We supply machine builders who load presses, lathes and packing lines. They want a small six-axis pick-and-place arm that they can bolt to their own machine table. It must reach through a machine door, survive cleaning with a water jet, and show no loose cables that could snag. If the power fails it must hold its load, and it must still know its position at restart. The drives stand in a separate cabinet and feed 200 V motors.

We are a mid-sized robot builder with assembly, painting, sheet metal work and CNC machining. Our suppliers offer forging, all kinds of casting, moulding, extrusion, gears, electronics and standard drive parts.

| Need | Target or limit |
|---|---|
| Volume | 400 a year |
| Works cost, without cabinet | €6,500 at most |
| Payload | 7 kg, centred up to 50 mm beyond the tool face |
| Reach, base axis to wrist centre | at least 650 mm |
| Base turn; wrist bend | at least ±150°; ±100° |
| Speed, first three axes; last three | at least 200°/s; 350°/s |
| Repeatability | ±0.05 mm |
| Mass | 45 kg at most |
| Base on the table, sockets included, mating plugs not | 230 × 330 mm at most |
| Width beyond the shoulder joint | 220 mm at most |
| Protection | IP65 |
| Tool face | ISO 9409-1-31.5-4-M5 |
| Table | four M10 on a 168 mm square; two 6 mm pins, 180 mm apart, 64 mm ahead of its centre |
| At the forearm, for the tool | at least 8 signal cores and two 4 mm air lines |

# The design

**Stretched out with the load**

The load weighs 7 × 9.81 = 68.7 N. The worst case at rest is the arm stretched level.

I number the axes J1 at the base to J6 at the tool. J2 lies 50 mm ahead of J1, and J3 is 335 mm further on. The forearm's axis is offset 45 mm from J3, and J5 lies 335 mm along it. Reach is 50 + 335 + √(335² + 45²) = 723 mm. Links of 300 mm would give 653 mm, which leaves only 3 mm in hand.

I estimate the upper arm at 7.5 kg, elbow 3.7, forearm 3.5 and wrist 2.4, drives included. About J2 the moments are 57 (load) + 15 + 12 + 18 + 17 = 119 N m. About J3 they come to about 50 N m. These two figures size the drives.

**Motors across the arm, not outside it**

The simplest joint puts the motor straight behind its reducer. At J3 the reducer's rear face is 69 mm from the middle and the motor is 119 mm long, so it would end at 188 mm. With 72 mm on the other side, the arm would be at least 260 mm wide against a limit of 220.

So the shoulder, the upper arm and the forearm are forks. A motor lies across each of them, and a toothed belt on one cheek drives the reducer. The other cheek carries a second bearing on a hollow trunnion, through which the cables cross. Over its covers the upper arm is 2 × (76 + 0.8 + 20) = 194 mm wide.

**Six drives**

Strain-wave reducers suit the repeatability target, and each brings its own crossed-roller output bearing. I allow 70 % efficiency for belt and reducer together. J2 then gives 1.91 × 100 × 0.7 = 133.7 N m; the table rounds down. Where the reducer bears less than the motor gives, the reducer sets the figure.

| Axis | Motor | Belt; reducer | Needed at rest | Rated / peak, N m |
|---|---|---|---|---|
| J1 | 750 W | 36:42; 80:1 | none | 118 / 304 |
| J2 | 600 W | 1:1; 100:1 | 119 | 133 / 233 |
| J3 | 400 W | 1:1; 80:1 | 50 | 60 / 96 |
| J4 | 100 W | 35:42; 80:1 | about 11 | 21 / 43 |
| J5 | 100 W | 20:24; 80:1 | about 11 | 19 / 29 |
| J6 | 100 W | direct; 50:1 | none, load centred | 11 / 23 |

J1 and J4 use hollow reducers so that the cables pass along the axis. The others use flat ones. At J5 a hollow unit would be 55.5 mm long against 26.5.

The J1 bearing is rated for a tilt of 580 N m. J2 at peak torque, plus the weight acting 50 mm ahead, gives about 245. The rest is in hand for the arm's sideways inertia forces.

Every motor has a spring-applied brake and a multi-turn encoder. A battery behind the connector panel keeps the turn counts.

**A base that fits the table**

A motor straight under the J1 reducer would block its cable hole. It therefore stands upright beside the axis, 72 mm away, and reaches into the connector box. The foot is 200 mm wide, and the base is 293 mm long over its sockets.

A pin under the turning collar sets the end of J1's travel. A fixed lug would stop it dead. Instead the pin meets a steel slider between two polyurethane strips, at 171° each way. I estimate that the strips give 21° and absorb 80 J while the brake takes the rest. That is still to be tested. At 300°/s the outstretched, loaded arm brings about ½ × 9 × 5.24² = 124 J, so the brake's share must be worked out first.

**A short wrist**

With the J6 motor wholly ahead of J5, the tool would stand at least 44 mm further out. I let the motor cross the J5 axis instead: its face is 51 mm ahead and its end 44 mm behind. The wrist's tail stays within 56 mm of the axis, and the forearm's throat begins at 59 mm. The wrist bends ±120°.

**Links at 400 a year**

Cost rules out milling the links from solid. A block for the upper arm measures 456 × 152 × 147 mm and weighs 27 kg, for a link of 7.5 kg with its drive. Pressure die casting needs costly tools, and steel cores cannot be drawn from these undercut rooms.

Links and covers are therefore sand cast in A356 and heat treated to T6. Most of the links' walls are 4 to 7 mm thick, and the covers' 3.4 to 4 mm. The process asks for 1° of draft, 2 mm of stock on machined faces, and openings that hold the cores. Covers and plates close most of those that lead inside.

Trunnions and bearing carriers are turned from 6061. The input shafts are 42CrMo4. Motor plates are laser cut from S235, with slots that tighten the belts.

**Cables that turn with the joints**

Thirteen greased lines rise from the base panel to the motors above J1 and to the tool's connections. They are gripped once on every link as far as the forearm, so that no joint twists a plug. Torsion-rated lines allow 360° a metre. J1 turns 170° each way over 481 mm of free length, which is 353° a metre. J4 governs: 180° over 501 mm is 359°. Slack loops in the shoulder, elbow and forearm provide the free length for J1, J3 and J4.

A plate on the forearm carries a ten-contact tool socket and two air ports.

**Keeping water out**

J1 has a 190 × 210 mm shaft seal, J4 a V-ring, and J6 a shaft seal. The forks rely on sealed bearings, O-rings and flange sealant. A gasket lies under every outer cover and plate.

**Assembly and service**

1. The J1 reducer goes in from above. Its motor and belt rise through the floor opening.
2. The shoulder goes on, then upper arm, elbow, forearm and wrist. Each fork is closed with its input shaft, carrier, belt and trunnion.
3. The tool end is built on the bench and screwed to the wrist before the wrist's fork is closed.
4. The harness is threaded from below and clipped at mid travel.
5. Belts are tightened, zeros set with a 4 mm gauge pin or key, and covers closed.

The belts of J2, J3 and J5 lie directly under covers.

**Check against the brief**

| Target | Verdict |
|---|---|
| Payload | Met at rest: J2 at 89 % of rated torque, J3 at 83 %, on estimated masses |
| Reach, ≥ 650 mm | Met: 723 mm |
| Base turn, ≥ ±150°; wrist bend, ≥ ±100° | Met: ±170°; ±120° |
| Speed, ≥ 200°/s; ≥ 350°/s | Met by the gearing: 250°/s or more; 400°/s or more, at 6,400 of the motors' 7,000 rpm. With full load, to be tested |
| Repeatability | To be tested |
| Mass, ≤ 45 kg | Specified at 38.5 kg, the sum of my estimates with 21.4 kg for pedestal and shoulder. To be weighed |
| Base, ≤ 230 × 330 mm | Met: 200 × 293 mm for the fixed base; the turning collar above overhangs the foot |
| Width, ≤ 220 mm | Met: 194 mm |
| IP65 | To be tested |
| Tool face, table, 200 V | Met: four M5 on 31.5 mm; four M10 on a 168 mm square, pins 180 mm apart and 64 mm ahead; 200 V motors |
| Tool lines, ≥ 8 cores, two air | Met: ten cores, two air lines |
| No loose cables | Met on the arm, whose lines all run inside. The gripper's own lines must be tied down |
| Holding and position without power | Provided for by brakes and battery; to be tested. J2's brake must hold 119 / 100 = 1.2 N m, not specified yet |
| Cost | Not costed; quotes must be summed against €6,500. Sand castings, laser-cut plates, three equal 100 W motors and two equal forearm covers serve it |

I accept the first and the last two of these weak spots; the others stay open:

- Stretched out with full load, J2 and J3 have little rated torque left, so the controller must lower the acceleration there.
- The J2 and J3 buffers are meant for the arm's weight and rated drive torque, still to be worked out. They don't bear a run-in at full speed. Stretched out with its load, the arm has about 7.7 kg m² about J2. At 250°/s, or 4.36 rad/s, that is ½ × 7.7 × 4.36² = 73 J, and the drive's spinning parts add to it. Before release the stroke and force that absorb this, and the like at J3, must be worked out. The buffers and the beams under them must be enlarged to suit, which may cost some travel at both joints, and must stop the fully loaded arm from full speed in a test. The model doesn't have the enlarged buffers and beams yet.
- J4 and J6 have no fixed stop. An overrun of J4 would overtwist its cables, so it needs a stop or a safety-rated limit.
- With J4 rolled, J3 must stay between 60° down and 180° up, which the controller must enforce.
- Cable twist is close to its limit, and J1 pressed 21° into its stop exceeds it: 192° / 0.481 m = 399° a metre. The slack loops must be lengthened.
- For a new J4 belt the plugs must be drawn back through a 16 mm bore one by one.
- The J1 motor comes out only from below, so the arm must leave the table.

design.py (build123d, millimetres) builds the pieces and their assembly, and ends with product, the parts list, where each made piece names the folder of its shop programs. Its other words: bodies: what moves as one, the first standing still; joins: how the copies of a body hold; joints: a tree, each at 0 in the pose drawn; couples: gears, screws, belts and cables; cables: drawn only; order: each copy with the way it comes from, and how far; show: about six seconds of the product at work; stands: false if it is held, hung or bolted down; mounted: what a wall, door or bench holds; carries: the load of its use; yearly: how many are made in a year; spec: the ratings, loads, sizes and flows of such a product; drives: what moves each axis; tools: tool points with their payload. Part 1 of 5:

FILE: design.py
"""Six-axis handling arm for 7 kg: three cast forks, belt drives under the near covers, cables under the far ones."""

import functools
import math
from collections import namedtuple

from build123d import *


# ---------------------------------------------------------------- axes and pose
J2_HEIGHT, J2_AHEAD = 405, 50
UPPER_LENGTH = 335  # J2 to J3
J4_OFFSET = 45  # J3 to the forearm's axis
FORE_LENGTH = 335  # J3 to J5, along the forearm
TOOL_LENGTH = 100  # J5 to the flange face
PAYLOAD = 7  # kg
POSE = {"J1": -93.5, "J2": 27, "J3": 0.3, "J4": -3, "J5": 27, "J6": 0}  # from the zero: upper arm upright, forearm level, sockets behind
RANGE = {"J1": (-170, 170), "J2": (-135, 100), "J3": (-70, 190), "J4": (-180, 180), "J5": (-120, 120), "J6": (-360, 360)}

TABLE = 14  # the face that the foot is bolted to; the bolts reach so far into it
SHOULDER = Pos(0, 0, TABLE)
BASE = SHOULDER * Rot(0, 0, -90 - POSE["J1"])  # the sockets look along its +y
UPPER = SHOULDER * Pos(-J2_AHEAD, 0, J2_HEIGHT) * Rot(0, POSE["J2"], 0)  # on J2, z along the link
ELBOW = UPPER * Pos(0, 0, UPPER_LENGTH) * Rot(0, POSE["J3"], 0)  # on J3, the forearm along -x
FORE = ELBOW * Pos(-FORE_LENGTH, 0, J4_OFFSET) * Rot(POSE["J4"], 0, 0)  # on J5, x toward the elbow
WRIST = FORE * Rot(0, POSE["J5"], 0)  # on J5, the tool along -x
NEAR, FAR = -1, 1  # the belt side and the cable side

# ---------------------------------------------------------------- castings in general
# A356 as the foundry delivers it, heat treated to T6 before it is milled (yield 180 MPa); that treatment has no step of its own
DRAFT = math.tan(math.radians(1))
STOCK = 2  # left on machined faces
WALL = 4.5
COVER_WALL, COVER_LAND = 3.4, 4  # through the crown, across the rim
PRINT = 22  # how far a core stands out of its casting
LEAD_IN = 0.5
GASKET, GASKET_GAP, GASKET_LAND = 1, 0.8, 3.4  # free, squeezed and wide
FOAM, FOAM_GAP = 1.5, 1  # free and squeezed, on a face that stays as cast
BOSS_R, BOSS_DEPTH, COVER_BOSS_R, COUNTERBORE, COVER_SEAT = 5, 15, 7, 9, 4  # round a cover screw
PAD_D = 14  # under a motor plate's screw
PITCH = {3: 0.5, 4: 0.7, 5: 0.8, 6: 1, 8: 1.25, 10: 1.5, 20: 1.5}
CLEAR = {3: 3.4, 4: 4.5, 5: 5.5, 6: 6.6, 10: 11}
PRESS, SLIDE = 0.01, 0.02  # one ring of each bearing is pressed (N7 or m5), the other slides (H7 or g6), so that no fit is made through the balls
END_FLOAT = 0.3  # beside the second bearing of a shaft or a fork, so that no stack of lengths loads the balls
SLIP = 0.04  # a pilot is so much smaller than its bore
# Each axis is zeroed with a 4 mm gauge pin or key, which enters a reamed hole or a slot in both of its links
ZERO_D, ZERO_DEPTH, ZERO_BOSS = 4, 6, 12
ZERO_AT = {"J1": (82, 80), "J2": (54, 240), "J3": (44, 270), "J5": (35, 90), "J6": (30.5, 0)}  # radius and angle about the axis
ZERO_SLOT_FLOOR, ZERO_SLOT_LENGTH = 47.5, 14  # across the J4 seam, on top

# ---------------------------------------------------------------- pedestal
FOOT, FOOT_CORNER, FOOT_TOP, FOOT_EDGE = 200, 18, 18, 4
FOOT_RELIEF, FOOT_RELIEF_W = 4, 106  # the cross between the four pads
FOOT_BOLTS, FOOT_SEAT, FOOT_SEAT_D, FOOT_SEAT_AT = 168, 16, 63, 200  # four M10 at 25 N m on this square, on flats at the corners
FOOT_PINS, FOOT_PIN_D, FOOT_PIN_DEPTH = (90, 64), 6, 8  # two pins in the table locate the foot
BARREL_LOW, BARREL_HIGH, BARREL_TOP, BARREL_FILLET, BARREL_WALL = 90.5, 95, 226, 8, 5
DECK_UNDER, DECK_TOP, J1_SEAT = 190, 200, 201
FLOOR_OPENING = [(0, 0, 78), (34, 106, 10), (-34, 106, 10)]  # the J1 motor drops straight out through it
FLOOR_LAP, FLOOR_HEIGHT, THIN_SHEET = 11, 6, 1.5
FLOOR_SCREWS = [(s * x, y) for x, y in ((32, -77), (77, -32), (79, 27), (55, 95), (24, 121.5)) for s in (-1, 1)]
BOX_HALF, BOX_BACK, BOX_TOP, BOX_FLOOR, BOX_FRAME, BOX_EDGE = 64, 160, 182, 11, 10, 1  # connector box
PANEL_W, PANEL_H, PANEL_T, PANEL_Z = 120, 164, 4, 93
PANEL_OPENING = (96, 140)
PANEL_SCREWS = [(u, v) for u in (-54, 54) for v in (-72, 0, 72)]
FITTING_HEIGHTS = (82, 93)  # two earthing screws in the barrel, for a strap to the table
# The J1 stop: at 171 degrees each way a pin under the collar meets the flag of a slider, which lies on the deck between two buffers
STOP_RADIUS, STOP_PIN_D, STOP_PIN_OUT, STOP_PIN_DEPTH, STOP_BOSS = 66, 12, 12, 20, (24, 34)  # the pin's shank bears the blow in an H7 bore, and its shoulder seats on the floor of that
STOP_THREAD, STOP_THREAD_LENGTH, STOP_RELIEF, STOP_SLOT = 8, 14, (6.2, 2.5), (2, 2.5)  # screwed home at 8 N m; the thread's relief, and the driver's slot
STOP_TRACK, STOP_SLIDER_ARC, STOP_BLOCK_ARC = (75, 88), 18, (78, 108)  # radii; degrees each way from the front
STOP_SLIDER_H, STOP_FLAG_T, STOP_FLAG_H, STOP_FLAG_TIP, STOP_FLAG_ROOT = 28, 9, 9, 60, 4.5
BUFFER_W, BUFFER_H, BUFFER_PRELOAD = 12, 26, 0.5  # each gives 30 mm, or 21 degrees, and takes about 80 J while the brake takes the rest
KEEPER_RADII, KEEPER_ARC, KEEPER_GAP = (81, 94), 95, 0.6  # a strip on the barrel's lip keeps all three down; the gap over the slider
KEEPER_SCREWS = [(87.5, s * angle) for s in (-1, 1) for angle in (83, 91)]  # radius, degrees from the front

# ---------------------------------------------------------------- shoulder
COLLAR = [(112, 214), (112, 227), (106, 236.5), (96, 243), (86, 252), (80, 262)]  # radius, height
COLLAR_INSIDE, COLLAR_UNDER, COLLAR_LEDGE = 99, 231, 238.5
J1_SEAL, J1_LAND, J1_LAND_LEAD = (2 * BARREL_HIGH, 210, 8), 214, 1  # a radial shaft seal in the collar runs on a land at the top of the barrel; where that begins, and its lead-in
LUG_X, LUG_Z, LUG_Y, LUG_D, LUG_THREAD = 46.5, 227, 108, 19, 14  # tapped blind for lifting eyes DIN 580 M6
SHOULDER_R = 68.5
SHOULDER_GAP, SHOULDER_CHEEK, SHOULDER_RIM = 46, 53, 69  # half widths
SHOULDER_COVER_FOOT = 239.5
SHOULDER_SCREWS = [(-25, 461.5), (-112, 409), (-86, 326), (-77, 250), (39, 385), (66.5, 321), (76, 250)]
SHOULDER_BOSS_D = 8  # round these screws: slim, so that the rim can feed them
SHOULDER_CROWN = [(-50, 405, 50), (-172, 235, -155), (-9, 247.5, 7), (9, 247.5, 7), (-120, 315, 148)]
SHOULDER_SWELL = [(-2, -0.02), (6, 0.08), (12, 0.17), (18, 0.28), (23, 0.39), (28, 0.53), (32, 0.67), (34.5, 0.79), (35.7, 0.9), (36, 1)]  # height, share of the way to the crown
GAUGE_HOLES = [(-J2_AHEAD + u, 441) for u in (-17.5, 17.5)]  # take the zeroing gauge
ROOF_HEIGHT, ROOF_SLOPE, ROOF_FRONT, ROOF_BEVEL, ROOF_FILLET, ROOF_WALL = 313, 20, -52, 35, 3, 5  # between the cheeks
HATCH_D, HATCH_SIZE, HATCH_SCREWS, HATCH_AT, HATCH_T = 81, (97, 86), (84, 72), 0.5, 1
J1_BOSS_R, SUMP_R, SUMP_FLOOR, SHOULDER_FLOOR, SHOULDER_WALL = 53, 62, 238, 244.5, 5.5

# ---------------------------------------------------------------- upper arm
HUB_R, NECK_HALF = 66, 43.5  # the half width
NECK = [(0, 0, HUB_R), (-170.5, 110, 250), (60, 190, 18), (-9.5, 178, 18), (-177.5, 125, -150)]  # circles that the outline runs round: x, z, radius; hollow ones negative
NECK_CROWN = [(0, 0, HUB_R - 3), (-178.5, 120, 250), (58, 190, 12), (-7, 180, 12), (-169, 135, -150)]
NECK_EDGE = 11
FORK = [(0, UPPER_LENGTH, 55.5), (-329, 174, -300), (-9, 138, 20), (61, 174, 20), (-321.5, 186, 400)]
FLARE_DROP, FLARE_MIDDLE, FLARE_SPREAD = 30, 40, 7  # the fork begins so much lower at the neck; where across it, and how gently, that fades
FORK_GAP, FORK_CHEEK, FORK_RIM, FORK_THROAT, FORK_WALL = 62, 66.5, 76, 218, 5.5
DRUM_R, DRUM_FACE = 52, 54
FORK_EASE_FROM, FORK_EASE_SPAN, FORK_EASE = (-24, 58), (225, 270), 2.5  # beyond these x, between these heights, the gap opens 1 in 2.5, so that the bumpers stop the forearm and not the cheeks
FORK_CROWN = [(3, 336, 42), (-309, 180, -300), (5, 149, 14), (52, 175, 14), (-337, 193, 400)]
FORK_SWELL = [(-2, -0.01), (2, 0.02), (6, 0.1), (10, 0.24), (14, 0.44), (17.3, 0.65), (19.3, 0.84), (20, 1)]
FORK_SCREWS = [(-21, 380), (-40, 296), (53.5, 321), (-23.5, 202), (72, 208), (-15, 126), (73.5, 168)]
MARK_PAD = (-42, 279)  # a pad for the label that marks J3's zero

# ---------------------------------------------------------------- elbow
ELBOW_HALF, ELBOW_EDGE, ELBOW_FRONT, ELBOW_BACK = 52, 14, -79, 46  # the half width
ELBOW_SIDE = [(-104, 75, 20), (-104, 15, 20), (-62, -13, -8), (0, 0, 54), (40, -39, 20), (66, -26, 32), (70, 40, 28.5), (54, 70, 24.7)]
ELBOW_CROWN = [(-104, 74, 7), (-104, 16, 7), (-68, -12, -21), (0, 0, 47.5), (38, -36, 12), (62, -24, 23), (68, 38, 17), (52, 69, 12)]
ELBOW_TOP = 95
ELBOW_STUDS, ELBOW_STUD_D, ELBOW_STUD_H = (-30, 31), 14, 6  # tapped for a valve or a cable bracket
J4_SEAT, J4_BULKHEAD = -62.5, 10
V_RING_SECTION, V_RING_BODY, V_RING_FITTED, V_RING_PRESS, V_RING_GRIP = 5, 5, 7.5, 0.2, 0.8  # VA-65 shuts the J4 seam: it sits on the reducer, backed by its screws, and its lip runs on the forearm's end
CAP_SCREWS = [(38.5, 84, 45), (45, 21, 0), (38.5, -48, -45)]  # y, z and the way its flute opens, on each side
ELBOW_SEAM = [(39, -44.9, 13), (37, 79.2, 15), (0, 44.7, 50), (-37, 79.2, 15), (-39, -44.9, 13), (0, -8.8, 50)]  # y, z, radius: the outline where the cap meets the housing
CAP_LENGTH, CAP_STEP = 52, 0.2  # the cap lies so far inside that outline
CAP_SEAT, FLUTE_D, CAP_GASKET = 9, 10, (-57.5, 94.5)

# ---------------------------------------------------------------- forearm
FORE_BACK = 255
FORE_SIDE = [(0, 0, 46), (205, -29.5, 20), (290, -30, 20), (290, 30, 20), (205, 29.5, 20)]
FORE_RIM_SIDE = [(0, 0, 45.2), (205, 71.7, 120), (290, -14, 20), (290, 14, 20), (205, -71.7, 120)]
FORE_EDGE = [*FORE_RIM_SIDE[:2], (249, -35.8, 6), (249, 35.8, 6), FORE_RIM_SIDE[4]]  # of the covers
FORE_GAP, FORE_CHEEK, FORE_RIM, FORE_WALL, FORE_END = 45.5, 49.5, 52, 4.5, 8
FORE_THROAT = [(59, 7), (88.5, 52)]  # lets the wrist swing
# The cheeks run on to the elbow end as webs, so that the link is a box
NEAR_WEB_FROM, HAND_HOLE_X, HAND_HOLE_D, MOTOR_WINDOW = 134, 203, 56, [(105, 0, 21), (133, 0, 21)]
J5_PAD_D = 84  # the near cheek is solid out to its rim round the J5 unit
PORT_D, PORT_END, PORT_PLUG_LENGTH = 50, 78, 7  # in the throat, on the J4 axis: the cable tube and a straight driver go in here
FORE_CROWN = [(0, 0, 21), (190, 44, 60), (216, -6, 8), (216, 6, 8), (190, -44, 60)]
FORE_SWELL = [(-2, -0.012), (2.5, 0.025), (6.4, 0.1), (10.3, 0.22), (13.8, 0.36), (16.6, 0.53), (18.2, 0.68), (19.1, 0.84), (19.5, 1)]
FORE_SCREWS = [(-39.5, 0), (243, 0), *[(x, s * z) for x, z in ((21, 40), (81, 41), (152, 42), (240, 36)) for s in (1, -1)]]
FORE_SEAT, FORE_COVER_WALL = 3, 4
PLUG_X, PLUG_SIZE, PLUG_HOLE = 55, (21, 16), (17, 12)  # shuts the hole through which the J5 belt is plucked
TOOL_PLATE_X, TOOL_PLATE_SIZE, TOOL_PLATE_SEAT, TOOL_PLATE_T = 194, (72, 46), 47.2, 5
TOOL_WINDOW, TOOL_BOSS, TOOL_PLATE_SCREWS = (56, 30), 5, (63, 37)
TOOL_SOCKET_X, TOOL_PORTS = -12, [(15, -6.5), (15, 6.5)]

# ---------------------------------------------------------------- wrist
WRIST_R, WRIST_HALF = 41, 43
WRIST_NECK_D, WRIST_RING_D = 69, 86
WRIST_NECK_END, WRIST_CONE_END, WRIST_FRONT, WRIST_RING_END = 42, 50, 56, 80  # from J5 toward the tool
WRIST_TAIL = [(25, WRIST_NECK_D / 2), (47, 27.5), (51.5, 22), (52.5, 0)]  # x, radius
WRIST_PCD, WRIST_SCREWS, WRIST_RING_EDGE = 78, 12, 2.5  # the counterbores scallop the ring's chamfer
WRIST_ROOM_D, WRIST_PILOT, WRIST_SCREW_SEAT = 60, 66, 71.5
J6_MOTOR_FACE, J6_SEAT, J6_MOTOR_SEAL, J6_SCREW_LENGTH = 51, 60, 34, 30
J6_SEAT_FLOOR = 0.9  # the core holes of the motor's screws end flat, so far behind the face on which the reducer's O-ring seals
TIP_D, TIP_EDGE, TIP_FACE_D = 72, 90, 56  # the black tip is one low disc, with one chamfer from this edge to the tool's face
SEAL_RING_END, FLANGE_D, FLANGE_T = 95, 61, 8.5  # the flange turns sunk in the seal ring, and carries its chamfer on
SEAL_LIP_D, SEAL_LIP_T, J6_ZERO_FLOOR = 48, 3, 93  # the ring's tapped lip, and the floor of the zeroing slot
J6_SEAL, J6_SEAL_SEAT = (55, 62, 4), 87  # a radial shaft seal in the ring runs on the hub
HUB_PILOT, HUB_RECESS, FLANGE_PILOT, FLANGE_PCD, FLANGE_GRIP = 15, 1.5, 38, 48, 4  # the hub joins the J6 output's bolt ring to the flange's, which lies outside the ISO face
ISO_PCD, ISO_RECESS, ISO_RECESS_DEPTH, ISO_PIN = 31.5, 20, 6, 5  # ISO 9409-1-31.5-4-M5, which asks for one centring diameter: here the H7 recess

# ---------------------------------------------------------------- drives
Servo = namedtuple("Servo", "watts torque rpm frame pilot pcd screw flange shaft reach key length grams")  # rpm: at most
SERVO_750 = Servo(750, 2.39, 6000, 80, 70, 90, 6, 10, 19, 35, 6, 133, 2900)
SERVO_600 = Servo(600, 1.91, 6000, 60, 50, 70, 5, 7, 14, 30, 5, 146, 2100)
SERVO_400 = Servo(400, 1.27, 6000, 60, 50, 70, 5, 7, 14, 30, 5, 119, 1500)
SERVO_100 = Servo(100, 0.32, 7000, 40, 30, 46, 4, 6, 8, 25, 3, 95, 640)
PLUG_HIGH, PLUG_WIDE, PLUG_LONG, PLUG_ENTRY = 7, 9, 13, (0.5, 1)  # the two plugs on a servo, and how far over their middles the leads enter

EFFICIENCY, OVERLOAD = 0.7, 3  # of a belt and a reducer together; a servo's peak torque over its rated one
Hollow = namedtuple("Hollow", "size ratio rated peak tilt od flange pcd screw body depth out bore shaft out_d out_pcd in_d in_pcd in_screw in_end grams seal", defaults=[None])  # tilt: the moment that its bearing is rated for; seal: the O-ring under its flange
HOLLOW_32 = Hollow(32, 80, 118, 304, 580, 147, 11, 132, 5, 115, 32.5, 25, 36, 44, 97, 72, 54, 45, 4, 39.5, (3060, 900, 400))
HOLLOW_17 = Hollow(17, 80, 22, 43, 124, 84, 7, 74, 3, 64, 28.5, 20, 19, 24, 54, 40, 32, 25.5, 3, 35.5, (680, 200, 120), 66)
HOLLOW_SCREWS, INPUT_SCREWS = 12, 6

# The flat units have the ratings, diameters and lengths of the flat cup series (CSD-2UH type); their threads and keyed wave generator hubs are as ordered
Flat = namedtuple("Flat", "size ratio rated peak od length pcd count screw cavity seal out_seal recess wave shaft out_d out_t out_pcd out_count out_screw nose grams rollers tilt", defaults=[None, None])  # seal, out_seal: the O-rings in its two faces; rollers: their circle and diameter
FLAT_32 = Flat(32, 100, 137, 233, 112, 43, 104, 12, 4, 84, 89, 25, 4, 14, 15, 96, 16, 57, 10, 6, "6900", (1150, 950, 300))
FLAT_25 = Flat(25, 80, 60, 96, 85, 37, 78, 12, 3, 66, None, 25, 5.5, 14, 15, 70, 13, 40, 8, 5, "6900", (600, 440, 160))
FLAT_17 = Flat(17, 80, 19, 29, 62, 26.5, 56, 10, 3, 44, None, 16, 4.5, 7, 8, 38, 12.5, 27, 8, 4, "686", (280, 125, 55), (42.5, 3.8), 64)
FLAT_17_TOOL = FLAT_17._replace(ratio=50, rated=18, peak=23, seal=47, out_seal=18, nose=None)
HUB_END_D, HUB_END_T = 14, 2  # the J6 wave generator's hub runs on to the end of the motor's shaft, and is shut and screwed to it there
CUP_WALL = 0.8  # of a flexspline
COUNTERSINK = 9.2  # for M4
OUT_PROUD, OUT_RECESS = 3.5, 2.5  # an output stands so far out of its housing, and so deep in its link

BEARINGS = {"686": (6, 13, 5), "688": (8, 16, 5), "6802": (15, 24, 5), "6900": (10, 22, 6), "6902": (15, 28, 7), "6808": (40, 52, 7), "6810": (50, 65, 7), "6812": (60, 78, 10)}
CORD, GROOVE_W, GROOVE_DEPTH = 1.5, 2.1, 1.15  # O-rings
# DIN 471, by shaft. A gear draws its wave generator into the cup with 146 N (J2), 76 N (J3) and 35 N (J5) at peak torque; the grooves bear 2680 and 820 N.
Circlip = namedtuple("Circlip", "t groove slot back lug lug_w gap hole grams")
CIRCLIPS = {15: Circlip(1, 14.3, 1.1, 2.2, 3.6, 3.4, 3.3, 1.7, 0.7), 8: Circlip(0.8, 7.6, 0.9, 1.5, 3.2, 2.4, 1.8, 1.2, 0.2)}

Tooth = namedtuple("Tooth", "name pitch back land half depth groove tip flank flange rim screw screw_length")  # groove: its diameter; tip: the radius at its mouth; flank: degrees
HTD5 = Tooth("HTD 5M", 5, 1.17, 0.57, [(0.58, 1.94), (1.07, 1.61), (1.44, 0.97), (1.5, 0)], 2.16, 3.2, 0.48, 6, 1.5, 2, 4, 8)
HTD3 = Tooth("HTD 3M", 3, 0.8, 0.38, [(0.35, 1.15), (0.65, 0.94), (0.88, 0.55), (0.95, 0)], 1.2, 2.1, 0.3, 15, 1, 1.5, 3, 3)
Belt = namedtuple("Belt", "tooth width teeth driven driver middle")  # middle: its height in the drive's frame; on J1 the belt, 3.7 thick, passes a gap of 4.5 between motor pulley and reducer
BELTS = {"J1": Belt(HTD5, 12, 68, 42, 36, -45), "J2": Belt(HTD5, 15, 76, 25, 25, 32), "J3": Belt(HTD5, 9, 90, 25, 25, 16),
         "J4": Belt(HTD3, 9, 78, 42, 35, -38.5), "J5": Belt(HTD3, 6, 92, 24, 20, 10)}
# face: the motor flange's height in the drive's frame; turn: its plugs' way from the belt's; hung: the plate lies behind its bosses; webs: what carries them
Mount = namedtuple("Mount", "servo face turn plate screw length hung ears webs")
MOUNTS = {"J1": Mount(SERVO_750, -60.5, 90, 6, 5, 16, True, [(u, v) for u in (-48, 48) for v in (10, 26)], [((-80, -44), (12, 24)), ((44, 80), (12, 24))]),
          "J2": Mount(SERVO_600, 14, 81, 5, 5, 16, False, [(u, v) for u in (-39, 47) for v in (-14, 14)], [((-70, -33), (-45, 48)), ((41, 120), (-45, 48))]),
          "J3": Mount(SERVO_400, -7, 110, 5, 5, 16, False, [(-39, -10), (45, -13), (45, 8)], [((-70, -33), (-45, 10)), ((39, 75), (-45, 20))]),
          "J4": Mount(SERVO_100, -53, -90, 4, 4, 12, True, [(-12, 27.5), (12, 27.5), (30, -45)], [((-16, 16), (27.5, 45)), ((30, 52), (-49, -41))]),
          "J5": Mount(SERVO_100, -10.5, 0, 4, 4, 12, False, [(u, v) for u in (-8, 14) for v in (-28.5, 28.5)], [((-13, 19), (23, 50)), ((-13, 19), (-50, -23))])}
PLATE_CORNER, EAR_MARGIN = {4: 4.5, 5: 6, 6: 8}, 2.2  # of a motor plate, round a screw of that size
J4_NOTCH_AT, J4_NOTCH_R = 41.5, 13  # lets the J4 motor plate slide its whole way past the elbow's floor
SLOT_TRAVEL, PAD_LENGTH = 1.5, 12  # each way, to tighten a belt; of a boss under a motor plate
Carrier = namedtuple("Carrier", "unit bearing pilot cheek flange d bearing_z pulley_bore seal key screw_length floor out_length boss", defaults=[0])  # seal: outside and width; floor: the link's wall under the output screws; boss: round the seal, over the flange
CARRIERS = {"J2": Carrier(FLAT_32, "6902", 2, 10, 6, 111, 5.5, 14, (20, 3), (5, 12), 25, 8, 16), "J3": Carrier(FLAT_25, "6802", 4, 0, 5, 99, -3.5, 14, (20, 3), (5, 12), 12, 6, 14),
            "J5": Carrier(FLAT_17, "688", 4, 0, 3, 74, -3.5, 8, (12, 3), (2, 6), 8, 3.5, 10, 2)}
# The J3 and J5 units pass through their cheeks, and their carriers tie them to these; a flat on each flange clears a cover screw.
Through = namedtuple("Through", "pcd count flat way")
THROUGH = {"J3": Through(92, 16, 43.5, 198), "J5": Through(68, 10, 31, 180)}
Trunnion = namedtuple("Trunnion", "bearing link_face seat pilot d t pcd count start screw length bore")
TRUNNIONS = {"J2": Trunnion("6812", NECK_HALF, 55, 65, 88, 4, 77, 6, 30, 4, 12, 50), "J3": Trunnion("6810", ELBOW_HALF, 68, 54, 76, 4, 66, 6, 0, 4, 12, 42),
             "J5": Trunnion("6808", WRIST_HALF, 51, 43, 59, 3, 51, 4, 45, 3, 8, 34)}
J2_FACE, J3_FACE, J5_FACE = 45, 69, FORE_RIM  # half width at a flat unit's rear face
J2_MOTOR_WAY, J3_MOTOR_WAY = -81, -83
Tube = namedtuple("Tube", "unit d bore flange pilot wall length pcd count screw_length")  # wall: the link's, under its flange; the J4 tube lies under the output screws
TUBES = {"J1": Tube(HOLLOW_32, 34, 31, 62, 48, 8, 89, 55, 4, 8), "J4": Tube(HOLLOW_17, 18, 16, 46, 32, 6, 76, HOLLOW_17.out_pcd, HOLLOW_SCREWS, 12)}
J1_OUT_LENGTH, OUT_START = 16, {"J1": 15, "J4": 0}  # the J1 output screws stand turned, so that all lie under the hatch
TUBE_FLANGE, TUBE_PILOT = 2, 4
RING_PULLEY_SINK, RING_PULLEY_PILOT, RING_PULLEY_SCREW = {"J1": 4.5, "J4": 0}, 2, 12  # how deep the screw heads and the input shaft lie in a ring pulley, and the screws' length
KEY_SUNK = 0.6  # the share of a key's height that lies in the shaft
Clip = namedtuple("Clip", "body d t width reach screw length")
# One clip on each link grips the bundle: its thirteen lines pack to 18.6, eleven to 17.2, nine to 15.6 and seven to 13.3, and the J6 motor's two leads to 8.
# Under each clip and tie the bundle is wrapped in rubber tape to half a millimetre over the bore, so that the tape is squeezed and not the lines; it is not drawn
CLIPS = {"J2": Clip("shoulder", 19, 1.5, 12, 17, 5, 10), "J3": Clip("upper arm", 18, 1.5, 12, 17, 5, 10), "J4": Clip("elbow", 16, 1.5, 12, 14.5, 5, 10),
         "forearm": Clip("forearm", 14, 1.5, 12, 14.5, 5, 10), "J5": Clip("forearm", 8, 1.2, 10, 12, 4, 8)}
# Bumpers take J2 and J3 just beyond both ends of their ranges, and give 6 mm before metal meets metal. Each stands on a beam from cheek to cheek.
BUMPER_SIZE, BUMPER_H, BUMPER_SEAT, BUMPER_SCREWS, BUMPER_BEAM = (20, 60), 12, 3.5, 40, 12
J2_BUMPER_REAR, J2_BUMPER_FRONT = (68, 290, 12), (-78, 310.5, -35)  # x, z and lean of the seat
J3_BUMPER_REAR, J3_BUMPER_FRONT = (63, 214, 10), (-19, 211.5, -98)
J5_BUFFER_SIZE, J5_BUFFER_H, J5_BUFFER_AT = (16, 24), 6, 35  # stuck to the slopes of the forearm's throat, so far from the middle

# ---------------------------------------------------------------- connector panel
POWER_AT, POWER_HOLES, POWER_CUTOUT = (0, 44), (83, 32), (66, 35)  # heavy-duty housing, size 10B
SIGNAL_AT, SIGNAL_HOLES, SIGNAL_HOLE = (26, 2), 27, 25
AIR_AT, AIR_HOLE = [(-10, 6), (-32, 6)], 12.5
EARTH_AT, EARTH_SCREW, EARTH_NUT = (-36, -16), 20, 4.7
LUG_T, LUG_RING, LUG_REACH, LUG_BARREL = 0.8, 9.5, 16, 4.5  # the earth wire's ring terminal
PACK_AT, PACK_SIZE = (20, -42), (52, 29, 15)
STRAP_W, STRAP_T, STRAP_SPAN, STRAP_END, STRAP_PLAY = 16, 1, 44, 4, 0.3
STRAP_TONGUE_W, STRAP_TONGUE_DROP, PACK_PAD, PACK_PAD_GAP = 12, 12, (14, 16, 3), 2  # the pack stands on the tongue, and a foam pad presses it to the panel
BOARD_AT, BOARD_SIZE, BOARD_HOLES, BOARD_T, STANDOFF, STANDOFF_D = (-27, -48), (36, 36), 28, 1.6, 10, 4.2
BOARD_PACK_SOCKET = 12  # from the board's middle

# ---------------------------------------------------------------- harness
POWER_D, LIGHT_POWER_D = 4.6, 4  # over the sleeve: four cores of 0.75 mm2 (J1 to J3) or of 0.3 mm2 (J4 to J6), and two for the brake
ENCODER_D, TOOL_LINE_D, AIR_D = 4.9, 4.7, 4  # three shielded pairs; ten cores; a tube
PIGTAIL_D = 4  # the J6 motor's own two leads; the encoder's is short enough for pairs of 0.08 mm2
LINE_BEND, LINE_PITCH, LANE_TOP = 3.1, 5, 50  # in diameters; how the lines lie side by side in the pedestal, and the height of the top ones
J2_RUN, J3_RUN, J5_RUN = 73.5, 81.5, 57.2  # half width at which the bundle runs along each far cheek
SHOULDER_TURN, FORK_TURN = (12, 321), (8, 205)  # where it turns toward J2 and toward J3
CLIP_AT = {"J2": 62, "J3": 110, "J5": 48}  # from the axis
ELBOW_GRIP, FOREARM_GRIP = (19, 23, 50), (158, -27, 0)  # the middle of the bundle in the two clips that stand inside a link
# The corners of the bundle's way. It is laid untwisted with each joint at mid travel, and its slack loops keep the twist under the lines' 360 degrees a metre:
# between the grips 481 mm are free for 170 degrees of J1 each way, 343 for 118 of J2, 363 for 130 of J3 and 501 for 180 of J4.
SHOULDER_LOOP = [(0, 0, 235), (8, 8, 248), (24, 83, 271), (61, 75, 272), (71, 22, 254), (29, 16, 265), (19, 61, 292)]
NECK_WAY = [(0, 23, 0), (0, 18, 81), (-9, 16, 126), (-12, 71, 152)]
ELBOW_LOOP = [(0, 37, 0), (87, 18, 41), (80, -27, 41), (30, -8, 13), (*ELBOW_GRIP[:2], 25)]
ELBOW_RETURN = [(*ELBOW_GRIP[:2], 84), (65, 21, 77), (77, 0, J4_OFFSET)]
FOREARM_COIL = [(235, 0, 0), (189, -36, -34), (200, 40, -34), (186, 40, 29), (*FOREARM_GRIP[:2], 30)]
BUNDLE_BENDS = {"J1": 22, "J2": 22, "J3": 21, "J4": 20}
STAY_T, STAY_W, STAY_TAB, STAY_DROP, BUNDLE_R = 3, 14, 10, 76, CLIPS["J2"].d / 2  # the bundle is tied to this stay, far under the J1 tube
TIE_W, TIE_T, TIE_AT = 4.8, 1.3, 68
COIL_R, COIL_TURNS, WRIST_TIE_W, WRIST_TIE_T, WRIST_TIE_AT = 13, 4, 3.6, 1.1, 3  # the J6 leads cross J5 as a coil in the trunnion, and are tied to their motor
# They part from the harness under the forearm's far cover. The two couplings differ in size, contacts and gender, so that neither plug enters the other's socket.
Coupling = namedtuple("Coupling", "d length line z")
COUPLINGS, COUPLING_AT = {"J6 power": Coupling(10, 36, LIGHT_POWER_D, 6), "J6 encoder": Coupling(9, 32, ENCODER_D, -6)}, (106, 60)

# ---------------------------------------------------------------- screws: head diameter, head height, key
HEADS = {"ISO4762": {3: (5.5, 3, 2.5), 4: (7, 4, 3), 5: (8.5, 5, 4), 6: (10, 6, 5), 10: (16, 10, 8)},
         "ISO7380": {3: (5.7, 1.65, 2), 4: (7.6, 2.2, 2.5), 5: (9.5, 2.75, 3)}, "ISO10642": {4: (8.96, 2.48, 2.5)}, "ISO4026": {3: (3, 0, 1.5), 4: (4, 0, 2)}}
WASHERS = {4: (4.3, 9, 0.8), 5: (5.3, 10, 1)}


# ================================================================ places
UP, DOWN = (Align.CENTER, Align.CENTER, Align.MIN), (Align.CENTER, Align.CENTER, Align.MAX)
FLIP = Rot(180, 0, 0)


def facing(origin, z_dir, x_dir=(1, 0, 0)):
    return Location(Plane(origin, x_dir=x_dir, z_dir=z_dir))


def side(way, y, x=0, z=0):
    """A place on the near or the far side of a link, looking outward."""
    return facing((x, way * y, z), (0, way, 0))


def leaning(x, z, angle):
    """A seat across a link, leaning backward by the angle."""
    return Pos(x, 0, z) * Rot(0, angle, 0)


def ring(place, pcd, count, start=0):
    return [place * Rot(0, 0, start + 360 * k / count) * Pos(pcd / 2, 0) for k in range(count)]


def grid(place, size):
    return [place * Pos(u * size[0] / 2, v * size[1] / 2) for u, v in ((-1, -1), (1, -1), (1, 1), (-1, 1))]


def raised(places, height):
    return [place * Pos(0, 0, height) for place in places]


def pitch_r(belt, teeth):
    return teeth * belt.tooth.pitch / (2 * math.pi)


def centres(belt):
    """The distance between the pulleys at which the belt is tight."""
    r1, r2, span = pitch_r(belt, belt.driven), pitch_r(belt, belt.driver), belt.teeth * belt.tooth.pitch / 2
    for _ in range(20):
        lean = math.asin((r1 - r2) / span)
        span = (belt.teeth * belt.tooth.pitch - r1 * (math.pi + 2 * lean) - r2 * (math.pi - 2 * lean)) / (2 * math.cos(lean))
    return span


# Each belt drive has a frame on the link that carries it: z the way the motor's shaft points, x toward the motor.
DRIVE = {"J1": Pos(0, 0, J1_SEAT) * Rot(0, 0, 90),
         "J2": side(NEAR, J2_FACE, -J2_AHEAD, J2_HEIGHT) * Rot(0, 0, J2_MOTOR_WAY),
         "J3": side(NEAR, J3_FACE, 0, UPPER_LENGTH) * Rot(0, 0, J3_MOTOR_WAY),
         "J4": facing((J4_SEAT, 0, J4_OFFSET), (-1, 0, 0), (0, 0, -1)),
         "J5": side(NEAR, J5_FACE)}
MOTOR = {j: DRIVE[j] * Pos(centres(BELTS[j]), 0, m.face) * Rot(0, 0, m.turn) for j, m in MOUNTS.items()}
EARS = {j: [MOTOR[j] * Pos(u, v) * (Pos(0, 0, m.plate) * FLIP if m.hung else Pos()) for u, v in m.ears] for j, m in MOUNTS.items()}
JOURNAL = {"J2": side(FAR, TRUNNIONS["J2"].seat, -J2_AHEAD, J2_HEIGHT), "J3": side(FAR, TRUNNIONS["J3"].seat, 0, UPPER_LENGTH), "J5": side(FAR, TRUNNIONS["J5"].seat)}
# The face of each output, on the link that it carries, looking at the reducer.
OUTPUT = {"J1": Pos(0, 0, J1_SEAT + HOLLOW_32.out) * FLIP, "J2": side(NEAR, J2_FACE - FLAT_32.length), "J3": side(NEAR, J3_FACE - FLAT_25.length),
          "J4": facing((FORE_LENGTH + J4_SEAT - HOLLOW_17.out, 0, 0), (1, 0, 0), (0, 0, 1)), "J5": side(NEAR, J5_FACE - FLAT_17.length)}
PANEL_SEAT = side(FAR, BOX_BACK, 0, PANEL_Z) * Rot(0, 0, 180)
FLOOR_SEAT = Pos(0, 0, FLOOR_HEIGHT) * Rot(0, 180, 0)
ROOF = Pos(0, 0, ROOF_HEIGHT) * Rot(0, ROOF_SLOPE, 0)
BEVEL = ROOF * Pos(ROOF_FRONT / math.cos(math.radians(ROOF_SLOPE)), 0) * Rot(0, -ROOF_SLOPE - ROOF_BEVEL, 0)
CAP_SEAM = facing((ELBOW_BACK, 0, 0), (1, 0, 0), (0, 1, 0))
CAP_POINTS = [(s * y, z, way if s > 0 else 180 - way) for y, z, way in CAP_SCREWS for s in (1, -1)]
TOOL_SEAT = Pos(TOOL_PLATE_X, 0, TOOL_PLATE_SEAT)
TOOL_AXIS = facing((0, 0, 0), (-1, 0, 0), (0, 1, 0))  # in the wrist: z toward the tool
HATCH = ROOF * Pos(HATCH_AT, 0)
J2_BUMPERS = [leaning(*J2_BUMPER_REAR), leaning(*J2_BUMPER_FRONT) * Rot(0, 0, 180)]
J3_BUMPERS = [leaning(*J3_BUMPER_REAR), leaning(*J3_BUMPER_FRONT)]
THROAT_SLOPE = (FORE_THROAT[1][0] - FORE_THROAT[0][0]) / (FORE_THROAT[1][1] - FORE_THROAT[0][1])
J5_BUFFERS = [Rot(turn, 0, 0) * leaning(FORE_THROAT[0][0] + (J5_BUFFER_AT - FORE_THROAT[0][1]) * THROAT_SLOPE, J5_BUFFER_AT, math.degrees(math.atan(THROAT_SLOPE)) - 90) for turn in (0, 180)]
PORT = facing((PORT_END, 0, 0), (1, 0, 0), (0, 1, 0))
J1_STOP = Pos(STOP_RADIUS, 0, COLLAR_UNDER) * FLIP
STOP_PIN_SEAT = J1_STOP * Pos(0, 0, -STOP_PIN_DEPTH)
STOP_TRACK_AT = Pos(0, 0, DECK_TOP) * Rot(0, 0, -90)  # in the pedestal: x toward its front
KEEPER_AT = STOP_TRACK_AT * Pos(0, 0, BARREL_TOP - DECK_TOP)
KEEPER_HOLES = [Rot(0, 0, angle) * Pos(radius, 0) for radius, angle in KEEPER_SCREWS]
ZERO = {j: Rot(0, 0, angle) * Pos(radius, 0) for j, (radius, angle) in ZERO_AT.items()}
CHEEK_ZERO = {"J2": side(FAR, SHOULDER_CHEEK, -J2_AHEAD, J2_HEIGHT) * ZERO["J2"], "J3": side(FAR, FORK_CHEEK, 0, UPPER_LENGTH) * ZERO["J3"], "J5": side(FAR, FORE_CHEEK) * ZERO["J5"]}
LINK_ZERO = {j: side(FAR, t.link_face) * ZERO[j] for j, t in TRUNNIONS.items()}
LUGS = [side(way, LUG_Y, x, LUG_Z) for way in (NEAR, FAR) for x in (-LUG_X, LUG_X)]
STUDS = [Pos(x, 0, ELBOW_TOP + ELBOW_STUD_H) for x in ELBOW_STUDS]
MOUNTING = {j: [DRIVE[j] * Rot(0, 0, t.way) * p for p in ring(Pos(), t.pcd, t.count) if p.position.X < t.flat - CLEAR[3]] for j, t in THROUGH.items()}
J2_AIM = Vector(SHOULDER_TURN[0] + J2_AHEAD, 0, SHOULDER_TURN[1] - J2_HEIGHT).normalized()
J3_AIM = Vector(FORK_TURN[0], 0, FORK_TURN[1] - UPPER_LENGTH).normalized()
# The bundle runs along the y of each grip, and the clip's seat lies under it.
GRIP = {j: facing(Vector(x, run, z) + aim * CLIP_AT[j], (0, 1, 0), (-aim.Z, 0, aim.X))
        for j, x, run, z, aim in (("J2", -J2_AHEAD, J2_RUN, J2_HEIGHT, J2_AIM), ("J3", 0, J3_RUN, UPPER_LENGTH, J3_AIM), ("J5", 0, J5_RUN, 0, Vector(1, 0, 0)))}
GRIP |= {"J4": facing(ELBOW_GRIP, (1, 0, 0), (0, 1, 0)), "forearm": facing(FOREARM_GRIP, (0, 1, 0), (-1, 0, 0))}
CLIP = {j: GRIP[j] * Pos(0, 0, -c.d / 2 - c.t) for j, c in CLIPS.items()}
CLIP_SCREW = {j: CLIP[j] * Pos(c.reach, 0) for j, c in CLIPS.items()}
FITTINGS = [facing((-(BARREL_LOW + (BARREL_HIGH - BARREL_LOW) * z / BARREL_TOP) - 0.5, 0, z), (-1, 0, 0), (0, 1, 0)) for z in FITTING_HEIGHTS]


# ================================================================ outlines and lofts
def runs(circles, inset=0):
    """The arcs and straights of a line that runs anticlockwise round the circles: seven stations (x, y, heading) on each."""
    circles = [(x, y, r - inset) for x, y, r in circles]
    pairs = list(zip(circles, circles[1:] + circles[:1]))
    ways = [math.atan2(b[1] - a[1], b[0] - a[0]) - math.asin((b[2] - a[2]) / math.dist(a[:2], b[:2])) for a, b in pairs]
    on = lambda c, way: (c[0] + c[2] * math.sin(way), c[1] - c[2] * math.cos(way), way)
    out = []
    for k, (a, b) in enumerate(pairs):
        sweep = (ways[k] - ways[k - 1]) % math.tau - math.tau * (a[2] < 0)
        out.append([on(a, ways[k - 1] + sweep * i / 6) for i in range(7)])
        p, q = on(a, ways[k]), on(b, ways[k])
        out.append([(p[0] + (q[0] - p[0]) * i / 6, p[1] + (q[1] - p[1]) * i / 6, ways[k]) for i in range(7)])
    return out


def outline(circles, inset=0, crown=None, share=0):
    """The face inside that line; with a crown, the line is drawn a share of the way toward it."""
    if crown is None:
        return Face(Wire([Edge.make_line(r[0][:2], r[6][:2]) if k % 2 else Edge.make_three_point_arc(r[0][:2], r[3][:2], r[6][:2]) for k, r in enumerate(runs(circles, inset))]))
    edges = []
    for low, high in zip(runs(circles, inset), runs(crown, inset)):
        points = [Vector(*a[:2]) * (1 - share) + Vector(*b[:2]) * share for a, b in zip(low, high)]
        step = sum((q - p).length for p, q in zip(points, points[1:])) / 6
        ways = [(Vector(math.cos(low[i][2]), math.sin(low[i][2])) * (1 - share) + Vector(math.cos(high[i][2]), math.sin(high[i][2])) * share).normalized() * step for i in (0, 6)]
        edges.append(Edge.make_spline(points, ways, parameters=list(range(7)), scale=False))
    return Face(Wire(edges))


def slab(circles, levels, crown=None):
    """A body that is the same on both sides of XZ, through levels (half width, inset, share)."""
    with BuildPart() as body:
        loft([Plane.XZ.offset(y) * outline(circles, inset, crown, share) for y, inset, share in levels])
        mirror(about=Plane.XZ)
    return body.part


def drafted(circles, half, inset=0):
    return slab(circles, [(0, inset, 0), (half, inset + half * DRAFT, 0)])


def rounded(half, edge, inset=0, step=5, camber=0):
    """Levels of a slab whose edges turn in toward the crown over the last few millimetres; camber: the share that is spread over the whole width."""
    count = round((half - edge) / step)
    straight = [((half - edge) * k / count, 0) for k in range(count)]
    bend = [(half - edge + edge * math.sin(a) / math.sin(math.radians(84)), (1 - math.cos(a)) / (1 - math.cos(math.radians(84)))) for a in map(math.radians, (0, 17, 34, 51, 68, 84))]
    return [(y, inset + y * DRAFT, share * (1 - camber) + camber * (y / half) ** 2) for y, share in straight + bend]


def dome(circles, crown, swell, inset, lower=0):
    """A cover's body on XY, through levels (height, share)."""
    with BuildPart() as body:
        loft([Plane.XY.offset(h - lower) * outline(circles, inset, crown, share) for h, share in swell])
    return body.part


def prism(circles, inset, half):
    """A straight body through a link, as a core leaves it."""
    return Solid.extrude(Plane.XZ.offset(half) * outline(circles, inset), (0, 2 * half, 0))


def plate(size, radius):
    return outline([(u * (size[0] / 2 - radius), v * (size[1] / 2 - radius), radius) for u, v in ((-1, -1), (1, -1), (1, 1), (-1, 1))])


def oval(size, grow=0):
    return outline([(s * (size[0] - size[1]) / 2, 0, size[1] / 2 + grow) for s in (-1, 1)])


def sector(radii, angles):
    """A piece of a ring, between two angles."""
    on = lambda r, share: Vector(r, 0).rotate(Axis.Z, angles[0] + share * (angles[1] - angles[0]))
    inner, outer = ([on(r, share) for share in (0, 0.5, 1)] for r in radii)
    return Face(Wire([Edge.make_line(inner[0], outer[0]), Edge.make_three_point_arc(*outer), Edge.make_line(outer[2], inner[2]), Edge.make_three_point_arc(*inner[::-1])]))


def layer(face, below, above, place=Location()):
    return place * Pos(0, 0, -below) * Solid.extrude(face, (0, 0, below + above))


def turned(profile, place=Location()):
    """A body of revolution from (radius, z) corners."""
    with BuildPart() as body:
        with BuildSketch(Plane.XZ):
            Polygon(*profile, align=None)
        revolve(axis=Axis.Z)
    return place * body.part


def posts(places, d, above, below):
    return [place * Pos(0, 0, -below) * Solid.make_cylinder(d / 2, above + below) for place in places]


def block(x, y, z):
    return Solid.make_box(abs(x[1] - x[0]), abs(y[1] - y[0]), abs(z[1] - z[0]), Plane((min(x), min(y), min(z))))


def both(x, y, z):
    return [block(x, (way * y[0], way * y[1]), z) for way in (NEAR, FAR)]


# ================================================================ machined features
# Each casting has a table of these. Every place looks out of the metal.
Cut = namedtuple("Cut", "kind places d depth note more", defaults=[0])


def cutter(cut):
    """tap, drill: a plain hole. sink: a flat seat, cleared "more" above; back: the same, cut from behind; pocket: the same, with a face for d.
    seat: a bore with its lead-in, cored "more" across. cone: a countersink. A tap with "more" has a flat-bottomed core hole of that depth."""
    if cut.kind == "pocket":
        return layer(cut.d, cut.depth, cut.more)
    r = cut.d / 2
    if cut.kind == "seat":
        return turned([(0, 0.5), (r + LEAD_IN + 0.5, 0.5), (r, -LEAD_IN), (r, -cut.depth), (0, -cut.depth)])
    if cut.kind == "cone":
        return turned([(0, 0.3), (r + 0.3, 0.3), (0, -r)])
    if cut.kind == "tap" and cut.more:
        core = r - PITCH[cut.d] / 2
        return turned([(0, 0.5), (r, 0.5), (r, -cut.depth), (core, -cut.depth), (core, -cut.more), (0, -cut.more)])
    return posts([Pos()], cut.d, cut.more if cut.kind in ("sink", "back") else 0.5, cut.depth)[0]


def machine(cuts):
    """Takes a table's features out of the part that is being built."""
    for kinds in (("sink", "back"), ("pocket",), ("seat", "cone"), ("tap", "drill")):
        if tools := [place * tool for cut in cuts if cut.kind in kinds for tool in [cutter(cut)] for place in cut.places]:
            add(tools, mode=Mode.SUBTRACT)


def cored(cuts):
    """The holes that the cores leave where a table has bores."""
    return [hole for cut in cuts if cut.kind == "seat" and cut.more for hole in posts(cut.places, cut.more, STOCK + OUT_RECESS + 0.5, cut.depth + STOCK + 1.5)]


def rim_screws(points, y):
    return [side(way, y, x, z) for way in (NEAR, FAR) for x, z in points]


def trunnion_screws(joint, place):
    t = TRUNNIONS[joint]
    return ring(place, t.pcd, t.count, t.start)


def clip_seat(joint, depth):
    return [Cut("sink", [CLIP_SCREW[joint]], PAD_D + 2, 0, f"{joint} cable clip seat", STOCK + 0.5), Cut("tap", [CLIP_SCREW[joint]], CLIPS[joint].screw, depth, f"{joint} cable clip screw")]


def zero_hole(joint, place, depth=ZERO_DEPTH):
    return Cut("drill", [place], ZERO_D, depth, f"{joint} zeroing hole, H7", 7)


def zero_slot(place):
    return Cut("pocket", [place], oval((ZERO_SLOT_LENGTH, ZERO_D)), 0, "J4 zeroing slot", 4)


def bumper_screws(places):
    return [place * Pos(0, s * BUMPER_SCREWS / 2) for place in places for s in (-1, 1)]


def bumper_beam(place, half):
    """The metal under a bumper, from cheek to cheek."""
    return place * block((-BUMPER_SIZE[0] / 2 - 1, BUMPER_SIZE[0] / 2 + 1), (-half, half), (-BUMPER_BEAM, 0))


def bumper_notch(place, half, wall=0):
    """The step in a link's edge in which a bumper lies, open toward the place's +x; with a wall, the metal round it."""
    return place * block((-BUMPER_SIZE[0] / 2 - 1 - wall, 30), (-half, half), (-wall, 25))


def far_cheek(joint, gap):
    """The seat, bore and threads that take a trunnion, and the seat of the cable clip beside it."""
    t = TRUNNIONS[joint]
    return [Cut("sink", [JOURNAL[joint]], t.d + 6, 0, f"{joint} trunnion seat", STOCK + 0.5),
            Cut("seat", [JOURNAL[joint]], t.pilot, t.seat - t.link_face - 1, f"{joint} trunnion bore", t.pilot - 2 * STOCK),
            Cut("tap", trunnion_screws(joint, JOURNAL[joint]), t.screw, t.length - t.t + 1, f"{joint} trunnion screws"),
            *clip_seat(joint, CLIP[joint].position.Y - gap + 0.5), zero_hole(joint, CHEEK_ZERO[joint], CHEEK_ZERO[joint].position.Y - gap + 1)]


def far_pads(joint, cheek):
    """The metal under those seats, from the cheek's outer face."""
    t = TRUNNIONS[joint]
    return [*posts([JOURNAL[joint]], t.d + 2, STOCK, t.seat - cheek + 1), *posts([CLIP_SCREW[joint]], PAD_D, STOCK, CLIP[joint].position.Y - cheek + 1)]


def housing_screws(joint, height):
    unit = CARRIERS[joint].unit
    return ring(DRIVE[joint] * Pos(0, 0, height), unit.pcd, unit.count, 180 / unit.count)

def near_cheek(joint):
    """A cheek that is clamped between a flat unit and its bearing carrier."""
    c = CARRIERS[joint]
    outside = DRIVE[joint] * Pos(0, 0, c.cheek)
    return [Cut("sink", [outside], c.d + 2, 0, f"{joint} carrier seat", STOCK + 0.5),
            Cut("seat", [outside], c.unit.cavity, c.cheek, f"{joint} carrier bore", c.unit.cavity - 2 * STOCK),
            Cut("back", [DRIVE[joint] * FLIP], c.unit.od + 4, 0, f"{joint} reducer seat", STOCK + 2),
            Cut("drill", housing_screws(joint, c.cheek), CLEAR[c.unit.screw], c.cheek + 0.5, f"{joint} reducer screws")]


def motor_seats(joint, clear=STOCK + 0.5):
    m = MOUNTS[joint]
    return [Cut("sink", EARS[joint], PAD_D + 2, 0, f"{joint} motor plate seats", clear), Cut("tap", EARS[joint], m.screw, m.length - m.plate + 0.5, f"{joint} motor plate screws")]


def motor_brackets(joint, length=PAD_LENGTH):
    """The bosses under a motor plate, and their webs."""
    m = MOUNTS[joint]
    z = (m.plate + 3, m.plate + length - 1) if m.hung else (-4, 1 - length)
    return [*posts(EARS[joint], PAD_D, STOCK, length), *[MOTOR[joint] * block(u, v, z) for u, v in m.webs]]


def carried(joint):
    """What a link needs to hang between a flat unit's output and the far bearing."""
    c, t = CARRIERS[joint], TRUNNIONS[joint]
    unit, (_, outside, width) = c.unit, BEARINGS[t.bearing]
    rim, inside = OUTPUT[joint] * Pos(0, 0, OUT_RECESS), OUTPUT[joint] * Pos(0, 0, -c.floor) * FLIP
    heads = (Cut("cone", ring(inside, unit.out_pcd, unit.out_count), COUNTERSINK, 0, "countersinks, clear of the J6 motor") if joint == "J5" else
             Cut("sink", [inside], unit.out_pcd + HEADS["ISO4762"][unit.out_screw][0] + 2, 0, f"{joint} output screw seat", STOCK + 0.5))
    return [Cut("sink", [rim], unit.out_d + 11, 0, f"{joint} output pad", STOCK + 0.5), Cut("seat", [rim], unit.out_d, OUT_RECESS, f"{joint} output recess"),
            Cut("sink", [OUTPUT[joint] * Pos(0, 0, -LEAD_IN)], 10 if joint == "J5" else 16, 0, "relief for the nose bearing's inner ring", OUT_RECESS + STOCK + 1),
            Cut("drill", ring(OUTPUT[joint], unit.out_pcd, unit.out_count), CLEAR[unit.out_screw], c.floor + 0.5, f"{joint} output screws"),
            Cut("seat", [side(FAR, t.link_face)], outside - PRESS, width, f"{joint} far bearing seat", outside - 3), heads, zero_hole(joint, LINK_ZERO[joint])]


def reducer_pocket(joint):
    """The cored pocket in which a flat unit turns, with the pad for its output."""
    unit = CARRIERS[joint].unit
    pad, r, top = unit.out_d / 2 + 3.5, unit.od / 2 + 1.5, OUT_RECESS + STOCK
    return turned([(0, top), (pad, top), (pad + 0.5, 0.5), (r - 1, 0.5), (r, 1.5), (r, unit.length + 3), (0, unit.length + 3)], OUTPUT[joint])


def output_screws(joint, place):
    return ring(place, TUBES[joint].unit.out_pcd, HOLLOW_SCREWS, OUT_START[joint])


def screw_seat_d(joint):
    unit = TUBES[joint].unit
    return unit.out_pcd + HEADS["ISO4762"][unit.screw][0] + 2.5


def bolted(joint, recess):
    """What a link needs to stand on a hollow unit's output, and to carry the cable tube."""
    t = TUBES[joint]
    rim = OUTPUT[joint] * Pos(0, 0, recess)
    return [Cut("seat", [rim], t.unit.out_d, recess, f"{joint} output recess"), Cut("seat", [OUTPUT[joint]], t.pilot, t.wall + STOCK + 0.5, f"{joint} cable tube bore", t.pilot - 2 * STOCK),
            Cut("back", [OUTPUT[joint] * Pos(0, 0, -t.wall) * FLIP], screw_seat_d(joint), 0, f"{joint} output screw seat", STOCK + 2),
            Cut("drill", output_screws(joint, OUTPUT[joint]), CLEAR[t.unit.screw], t.wall + 0.5, f"{joint} output screws")]


def hollow_seat(joint, depth):
    unit = TUBES[joint].unit
    return [Cut("seat", [DRIVE[joint]], unit.body, depth, f"{joint} reducer bore", unit.body - 2 * STOCK), Cut("tap", ring(DRIVE[joint], unit.pcd, HOLLOW_SCREWS), unit.screw, unit.screw + 6, f"{joint} reducer screws")]


# ================================================================ the skin
@functools.cache
def pedestal_skin():
    """Foot, barrel and connector box; the mould parts on YZ."""
    half = FOOT / 2
    with BuildPart() as skin:
        with BuildSketch(Plane.XY.offset(-STOCK)):
            Polygon((-20, -half - 0.8), (half, -half + 0.6), (half, half - 0.6), (-20, half + 0.8), align=None)
            fillet(vertices().group_by(Axis.X)[-1], FOOT_CORNER)
        extrude(amount=FOOT_TOP + 5)
        split(bisect_by=Plane((0, 0, FOOT_TOP), z_dir=(DRAFT, 0, 1)), keep=Keep.BOTTOM)
        fillet([e for e in skin.faces().sort_by(Axis.Z)[-1].edges() if e.center().X > -19], FOOT_EDGE)
        with BuildSketch(Plane.XZ.offset(-40)):  # connector box
            Polygon((-20, FOOT_RELIEF - STOCK), (BOX_HALF, FOOT_RELIEF - STOCK), (BOX_HALF, BOX_TOP - BOX_HALF * DRAFT), (-20, BOX_TOP + 20 * DRAFT), align=None)
            fillet(vertices().group_by(Axis.X)[-1].sort_by(Axis.Y)[-1], 10)
        extrude(amount=-(BOX_BACK + STOCK - 40))
        chamfer([e for e in skin.faces().sort_by(Axis.Y)[-1].edges() if e.center().X > -19 and e.center().Z > FOOT_RELIEF], STOCK + BOX_EDGE)
        split(bisect_by=Plane.YZ)
        mirror(about=Plane.YZ)
        with BuildSketch(Plane.XZ):
            with BuildLine():
                Polyline((BARREL_LOW, FOOT_TOP + BARREL_FILLET), (BARREL_HIGH - 0.3, J1_LAND), (BARREL_HIGH + STOCK, J1_LAND + STOCK), (BARREL_HIGH + STOCK, BARREL_TOP + STOCK), (0, BARREL_TOP + STOCK),
                         (0, 10), (BARREL_LOW + 7, 10), (BARREL_LOW + 7, FOOT_TOP - 2.5))
                RadiusArc((BARREL_LOW + 7, FOOT_TOP - 2.5), (BARREL_LOW, FOOT_TOP + BARREL_FILLET), 11.5)
            make_face()
        revolve(axis=Axis.Z)
        with Locations(*FITTINGS):
            Cone(BOSS_R, BOSS_R - 0.5, 3, align=DOWN)
    return skin.part


def shoulder_side(foot):
    return [(-J2_AHEAD, J2_HEIGHT, SHOULDER_R), (-336, 264, -249.5), (-79, foot + 7, 7), (77.8, foot + 7, 7), (-181, 250, 265.5)]


@functools.cache
def shoulder_skin():
    """Both cheeks with the fork still filled, flowing into the collar."""
    with BuildPart() as skin:
        with BuildSketch(Plane.XZ):
            with BuildLine():
                Polyline(COLLAR[-1], (0, COLLAR[-1][1]), (0, COLLAR[0][1] - STOCK), (COLLAR[0][0], COLLAR[0][1] - STOCK), COLLAR[1])
                Spline(*COLLAR[1:], tangents=((0, 1), (-0.4, 1)))
            make_face()
        revolve(axis=Axis.Z)
        for way in (NEAR, FAR):  # the ledges that the covers stand on
            with BuildSketch(Plane.YZ):
                Polygon((way * SHOULDER_RIM, COLLAR_LEDGE), (way * (SHOULDER_RIM + 60), COLLAR_LEDGE - 60 * DRAFT), (way * (SHOULDER_RIM + 60), 270), (way * SHOULDER_RIM, 270), align=None)
            extrude(amount=130, both=True, mode=Mode.SUBTRACT)
        with Locations(*LUGS):
            Cone(LUG_D / 2 + 0.8, LUG_D / 2 - 0.8, 16, align=DOWN)
        add(drafted(shoulder_side(COLLAR[1][1] - 3), SHOULDER_RIM + STOCK))
    return skin.part


def shoulder_slot(half=SHOULDER_GAP, lower=0):
    """The room between the cheeks in which the upper arm swings; lowered and widened, it holds the roof and the cheeks too."""
    ridge, back, front = BEVEL.position, (ROOF * Pos(170, 0)).position, (BEVEL * Pos(-110, 0)).position
    with BuildPart() as slot:
        with BuildSketch(Plane.XZ):
            Polygon(*[(p.X, p.Z - lower) for p in (front, ridge, back)], (back.X, 520), (front.X, 520), align=None)
            fillet(vertices().sort_by_distance((ridge.X, ridge.Z - lower, 0))[0], 12)
        extrude(amount=half, both=True)
        fillet([e for e in edges() if abs(e.center().Y) > half - 0.1 and e.center().Z < ridge.Z + 5], ROOF_FILLET)
    return slot.part


def flared():
    """The upper arm's fork, which swells out of the neck."""
    low = [(x, z - FLARE_DROP * (k in (2, 3)), r) for k, (x, z, r) in enumerate(FORK)]
    return slab(FORK, [(y, y * DRAFT, 1 / (1 + math.exp((y - FLARE_MIDDLE) / FLARE_SPREAD))) for y in range(0, FORK_RIM + STOCK + 1, 3)], low)


@functools.cache
def upper_arm_skin():
    with BuildPart() as skin:
        add(slab(NECK, rounded(NECK_HALF, NECK_EDGE, step=4, camber=0.1), NECK_CROWN))
        add(flared())
        with Locations(*[side(way, FORK_RIM - 2, *MARK_PAD) for way in (NEAR, FAR)]):
            Cone(BOSS_R + 0.6, BOSS_R, 20, align=DOWN)
    return skin.part


@functools.cache
def elbow_whole(inset=0):
    """Housing and cap as one body."""
    return slab(ELBOW_SIDE, rounded(ELBOW_HALF - inset, ELBOW_EDGE - inset / 2, inset), ELBOW_CROWN)


@functools.cache
def elbow_skin():
    with BuildPart() as skin:
        add(elbow_whole() & block((ELBOW_FRONT - STOCK, ELBOW_BACK + STOCK), (-99, 99), (-99, 120)))
        r = ELBOW_STUD_D / 2
        add([turned([(0, STOCK), (r, STOCK - 0.5), (r, -ELBOW_STUD_H - 2), (0, -ELBOW_STUD_H - 2)], stud) for stud in STUDS])
    return skin.part


@functools.cache
def elbow_cap_skin():
    """It leaves the sand toward its seam, so its sides lean in from there."""
    with BuildPart() as skin:
        loft([CAP_SEAM * Pos(0, 0, GASKET_GAP - STOCK + h) * outline(ELBOW_SEAM, CAP_STEP + h * DRAFT) for h in (0, CAP_LENGTH + 2 * STOCK)])
        add(elbow_whole(), mode=Mode.INTERSECT)
    return skin.part


@functools.cache
def forearm_skin():
    """Square at the elbow end, where its corners turn in to match the elbow's."""
    levels = [(y, y * DRAFT, 0.08 * y / FORE_RIM + 0.92 * (y / FORE_RIM) ** 4.5) for y in range(0, FORE_RIM + STOCK + 1, 6)]
    return slab(FORE_SIDE, levels, FORE_RIM_SIDE) & block((-99, FORE_BACK + STOCK), (-99, 99), (-99, 99))


@functools.cache
def wrist_skin():
    with BuildPart() as skin:
        add(turned([(0, WRIST_FRONT + STOCK), (WRIST_RING_D / 2, WRIST_FRONT + STOCK), (WRIST_RING_D / 2, WRIST_CONE_END), (WRIST_NECK_D / 2, WRIST_NECK_END), *[(r, -x) for x, r in WRIST_TAIL]], TOOL_AXIS))
        edge = WRIST_R - WRIST_HALF * DRAFT
        add(turned([(0, -WRIST_HALF), (edge - 1, -WRIST_HALF), (edge, 1 - WRIST_HALF), (WRIST_R, 0), (edge, WRIST_HALF - 1), (edge - 1, WRIST_HALF), (0, WRIST_HALF)], side(FAR, 0)))
    return skin.part
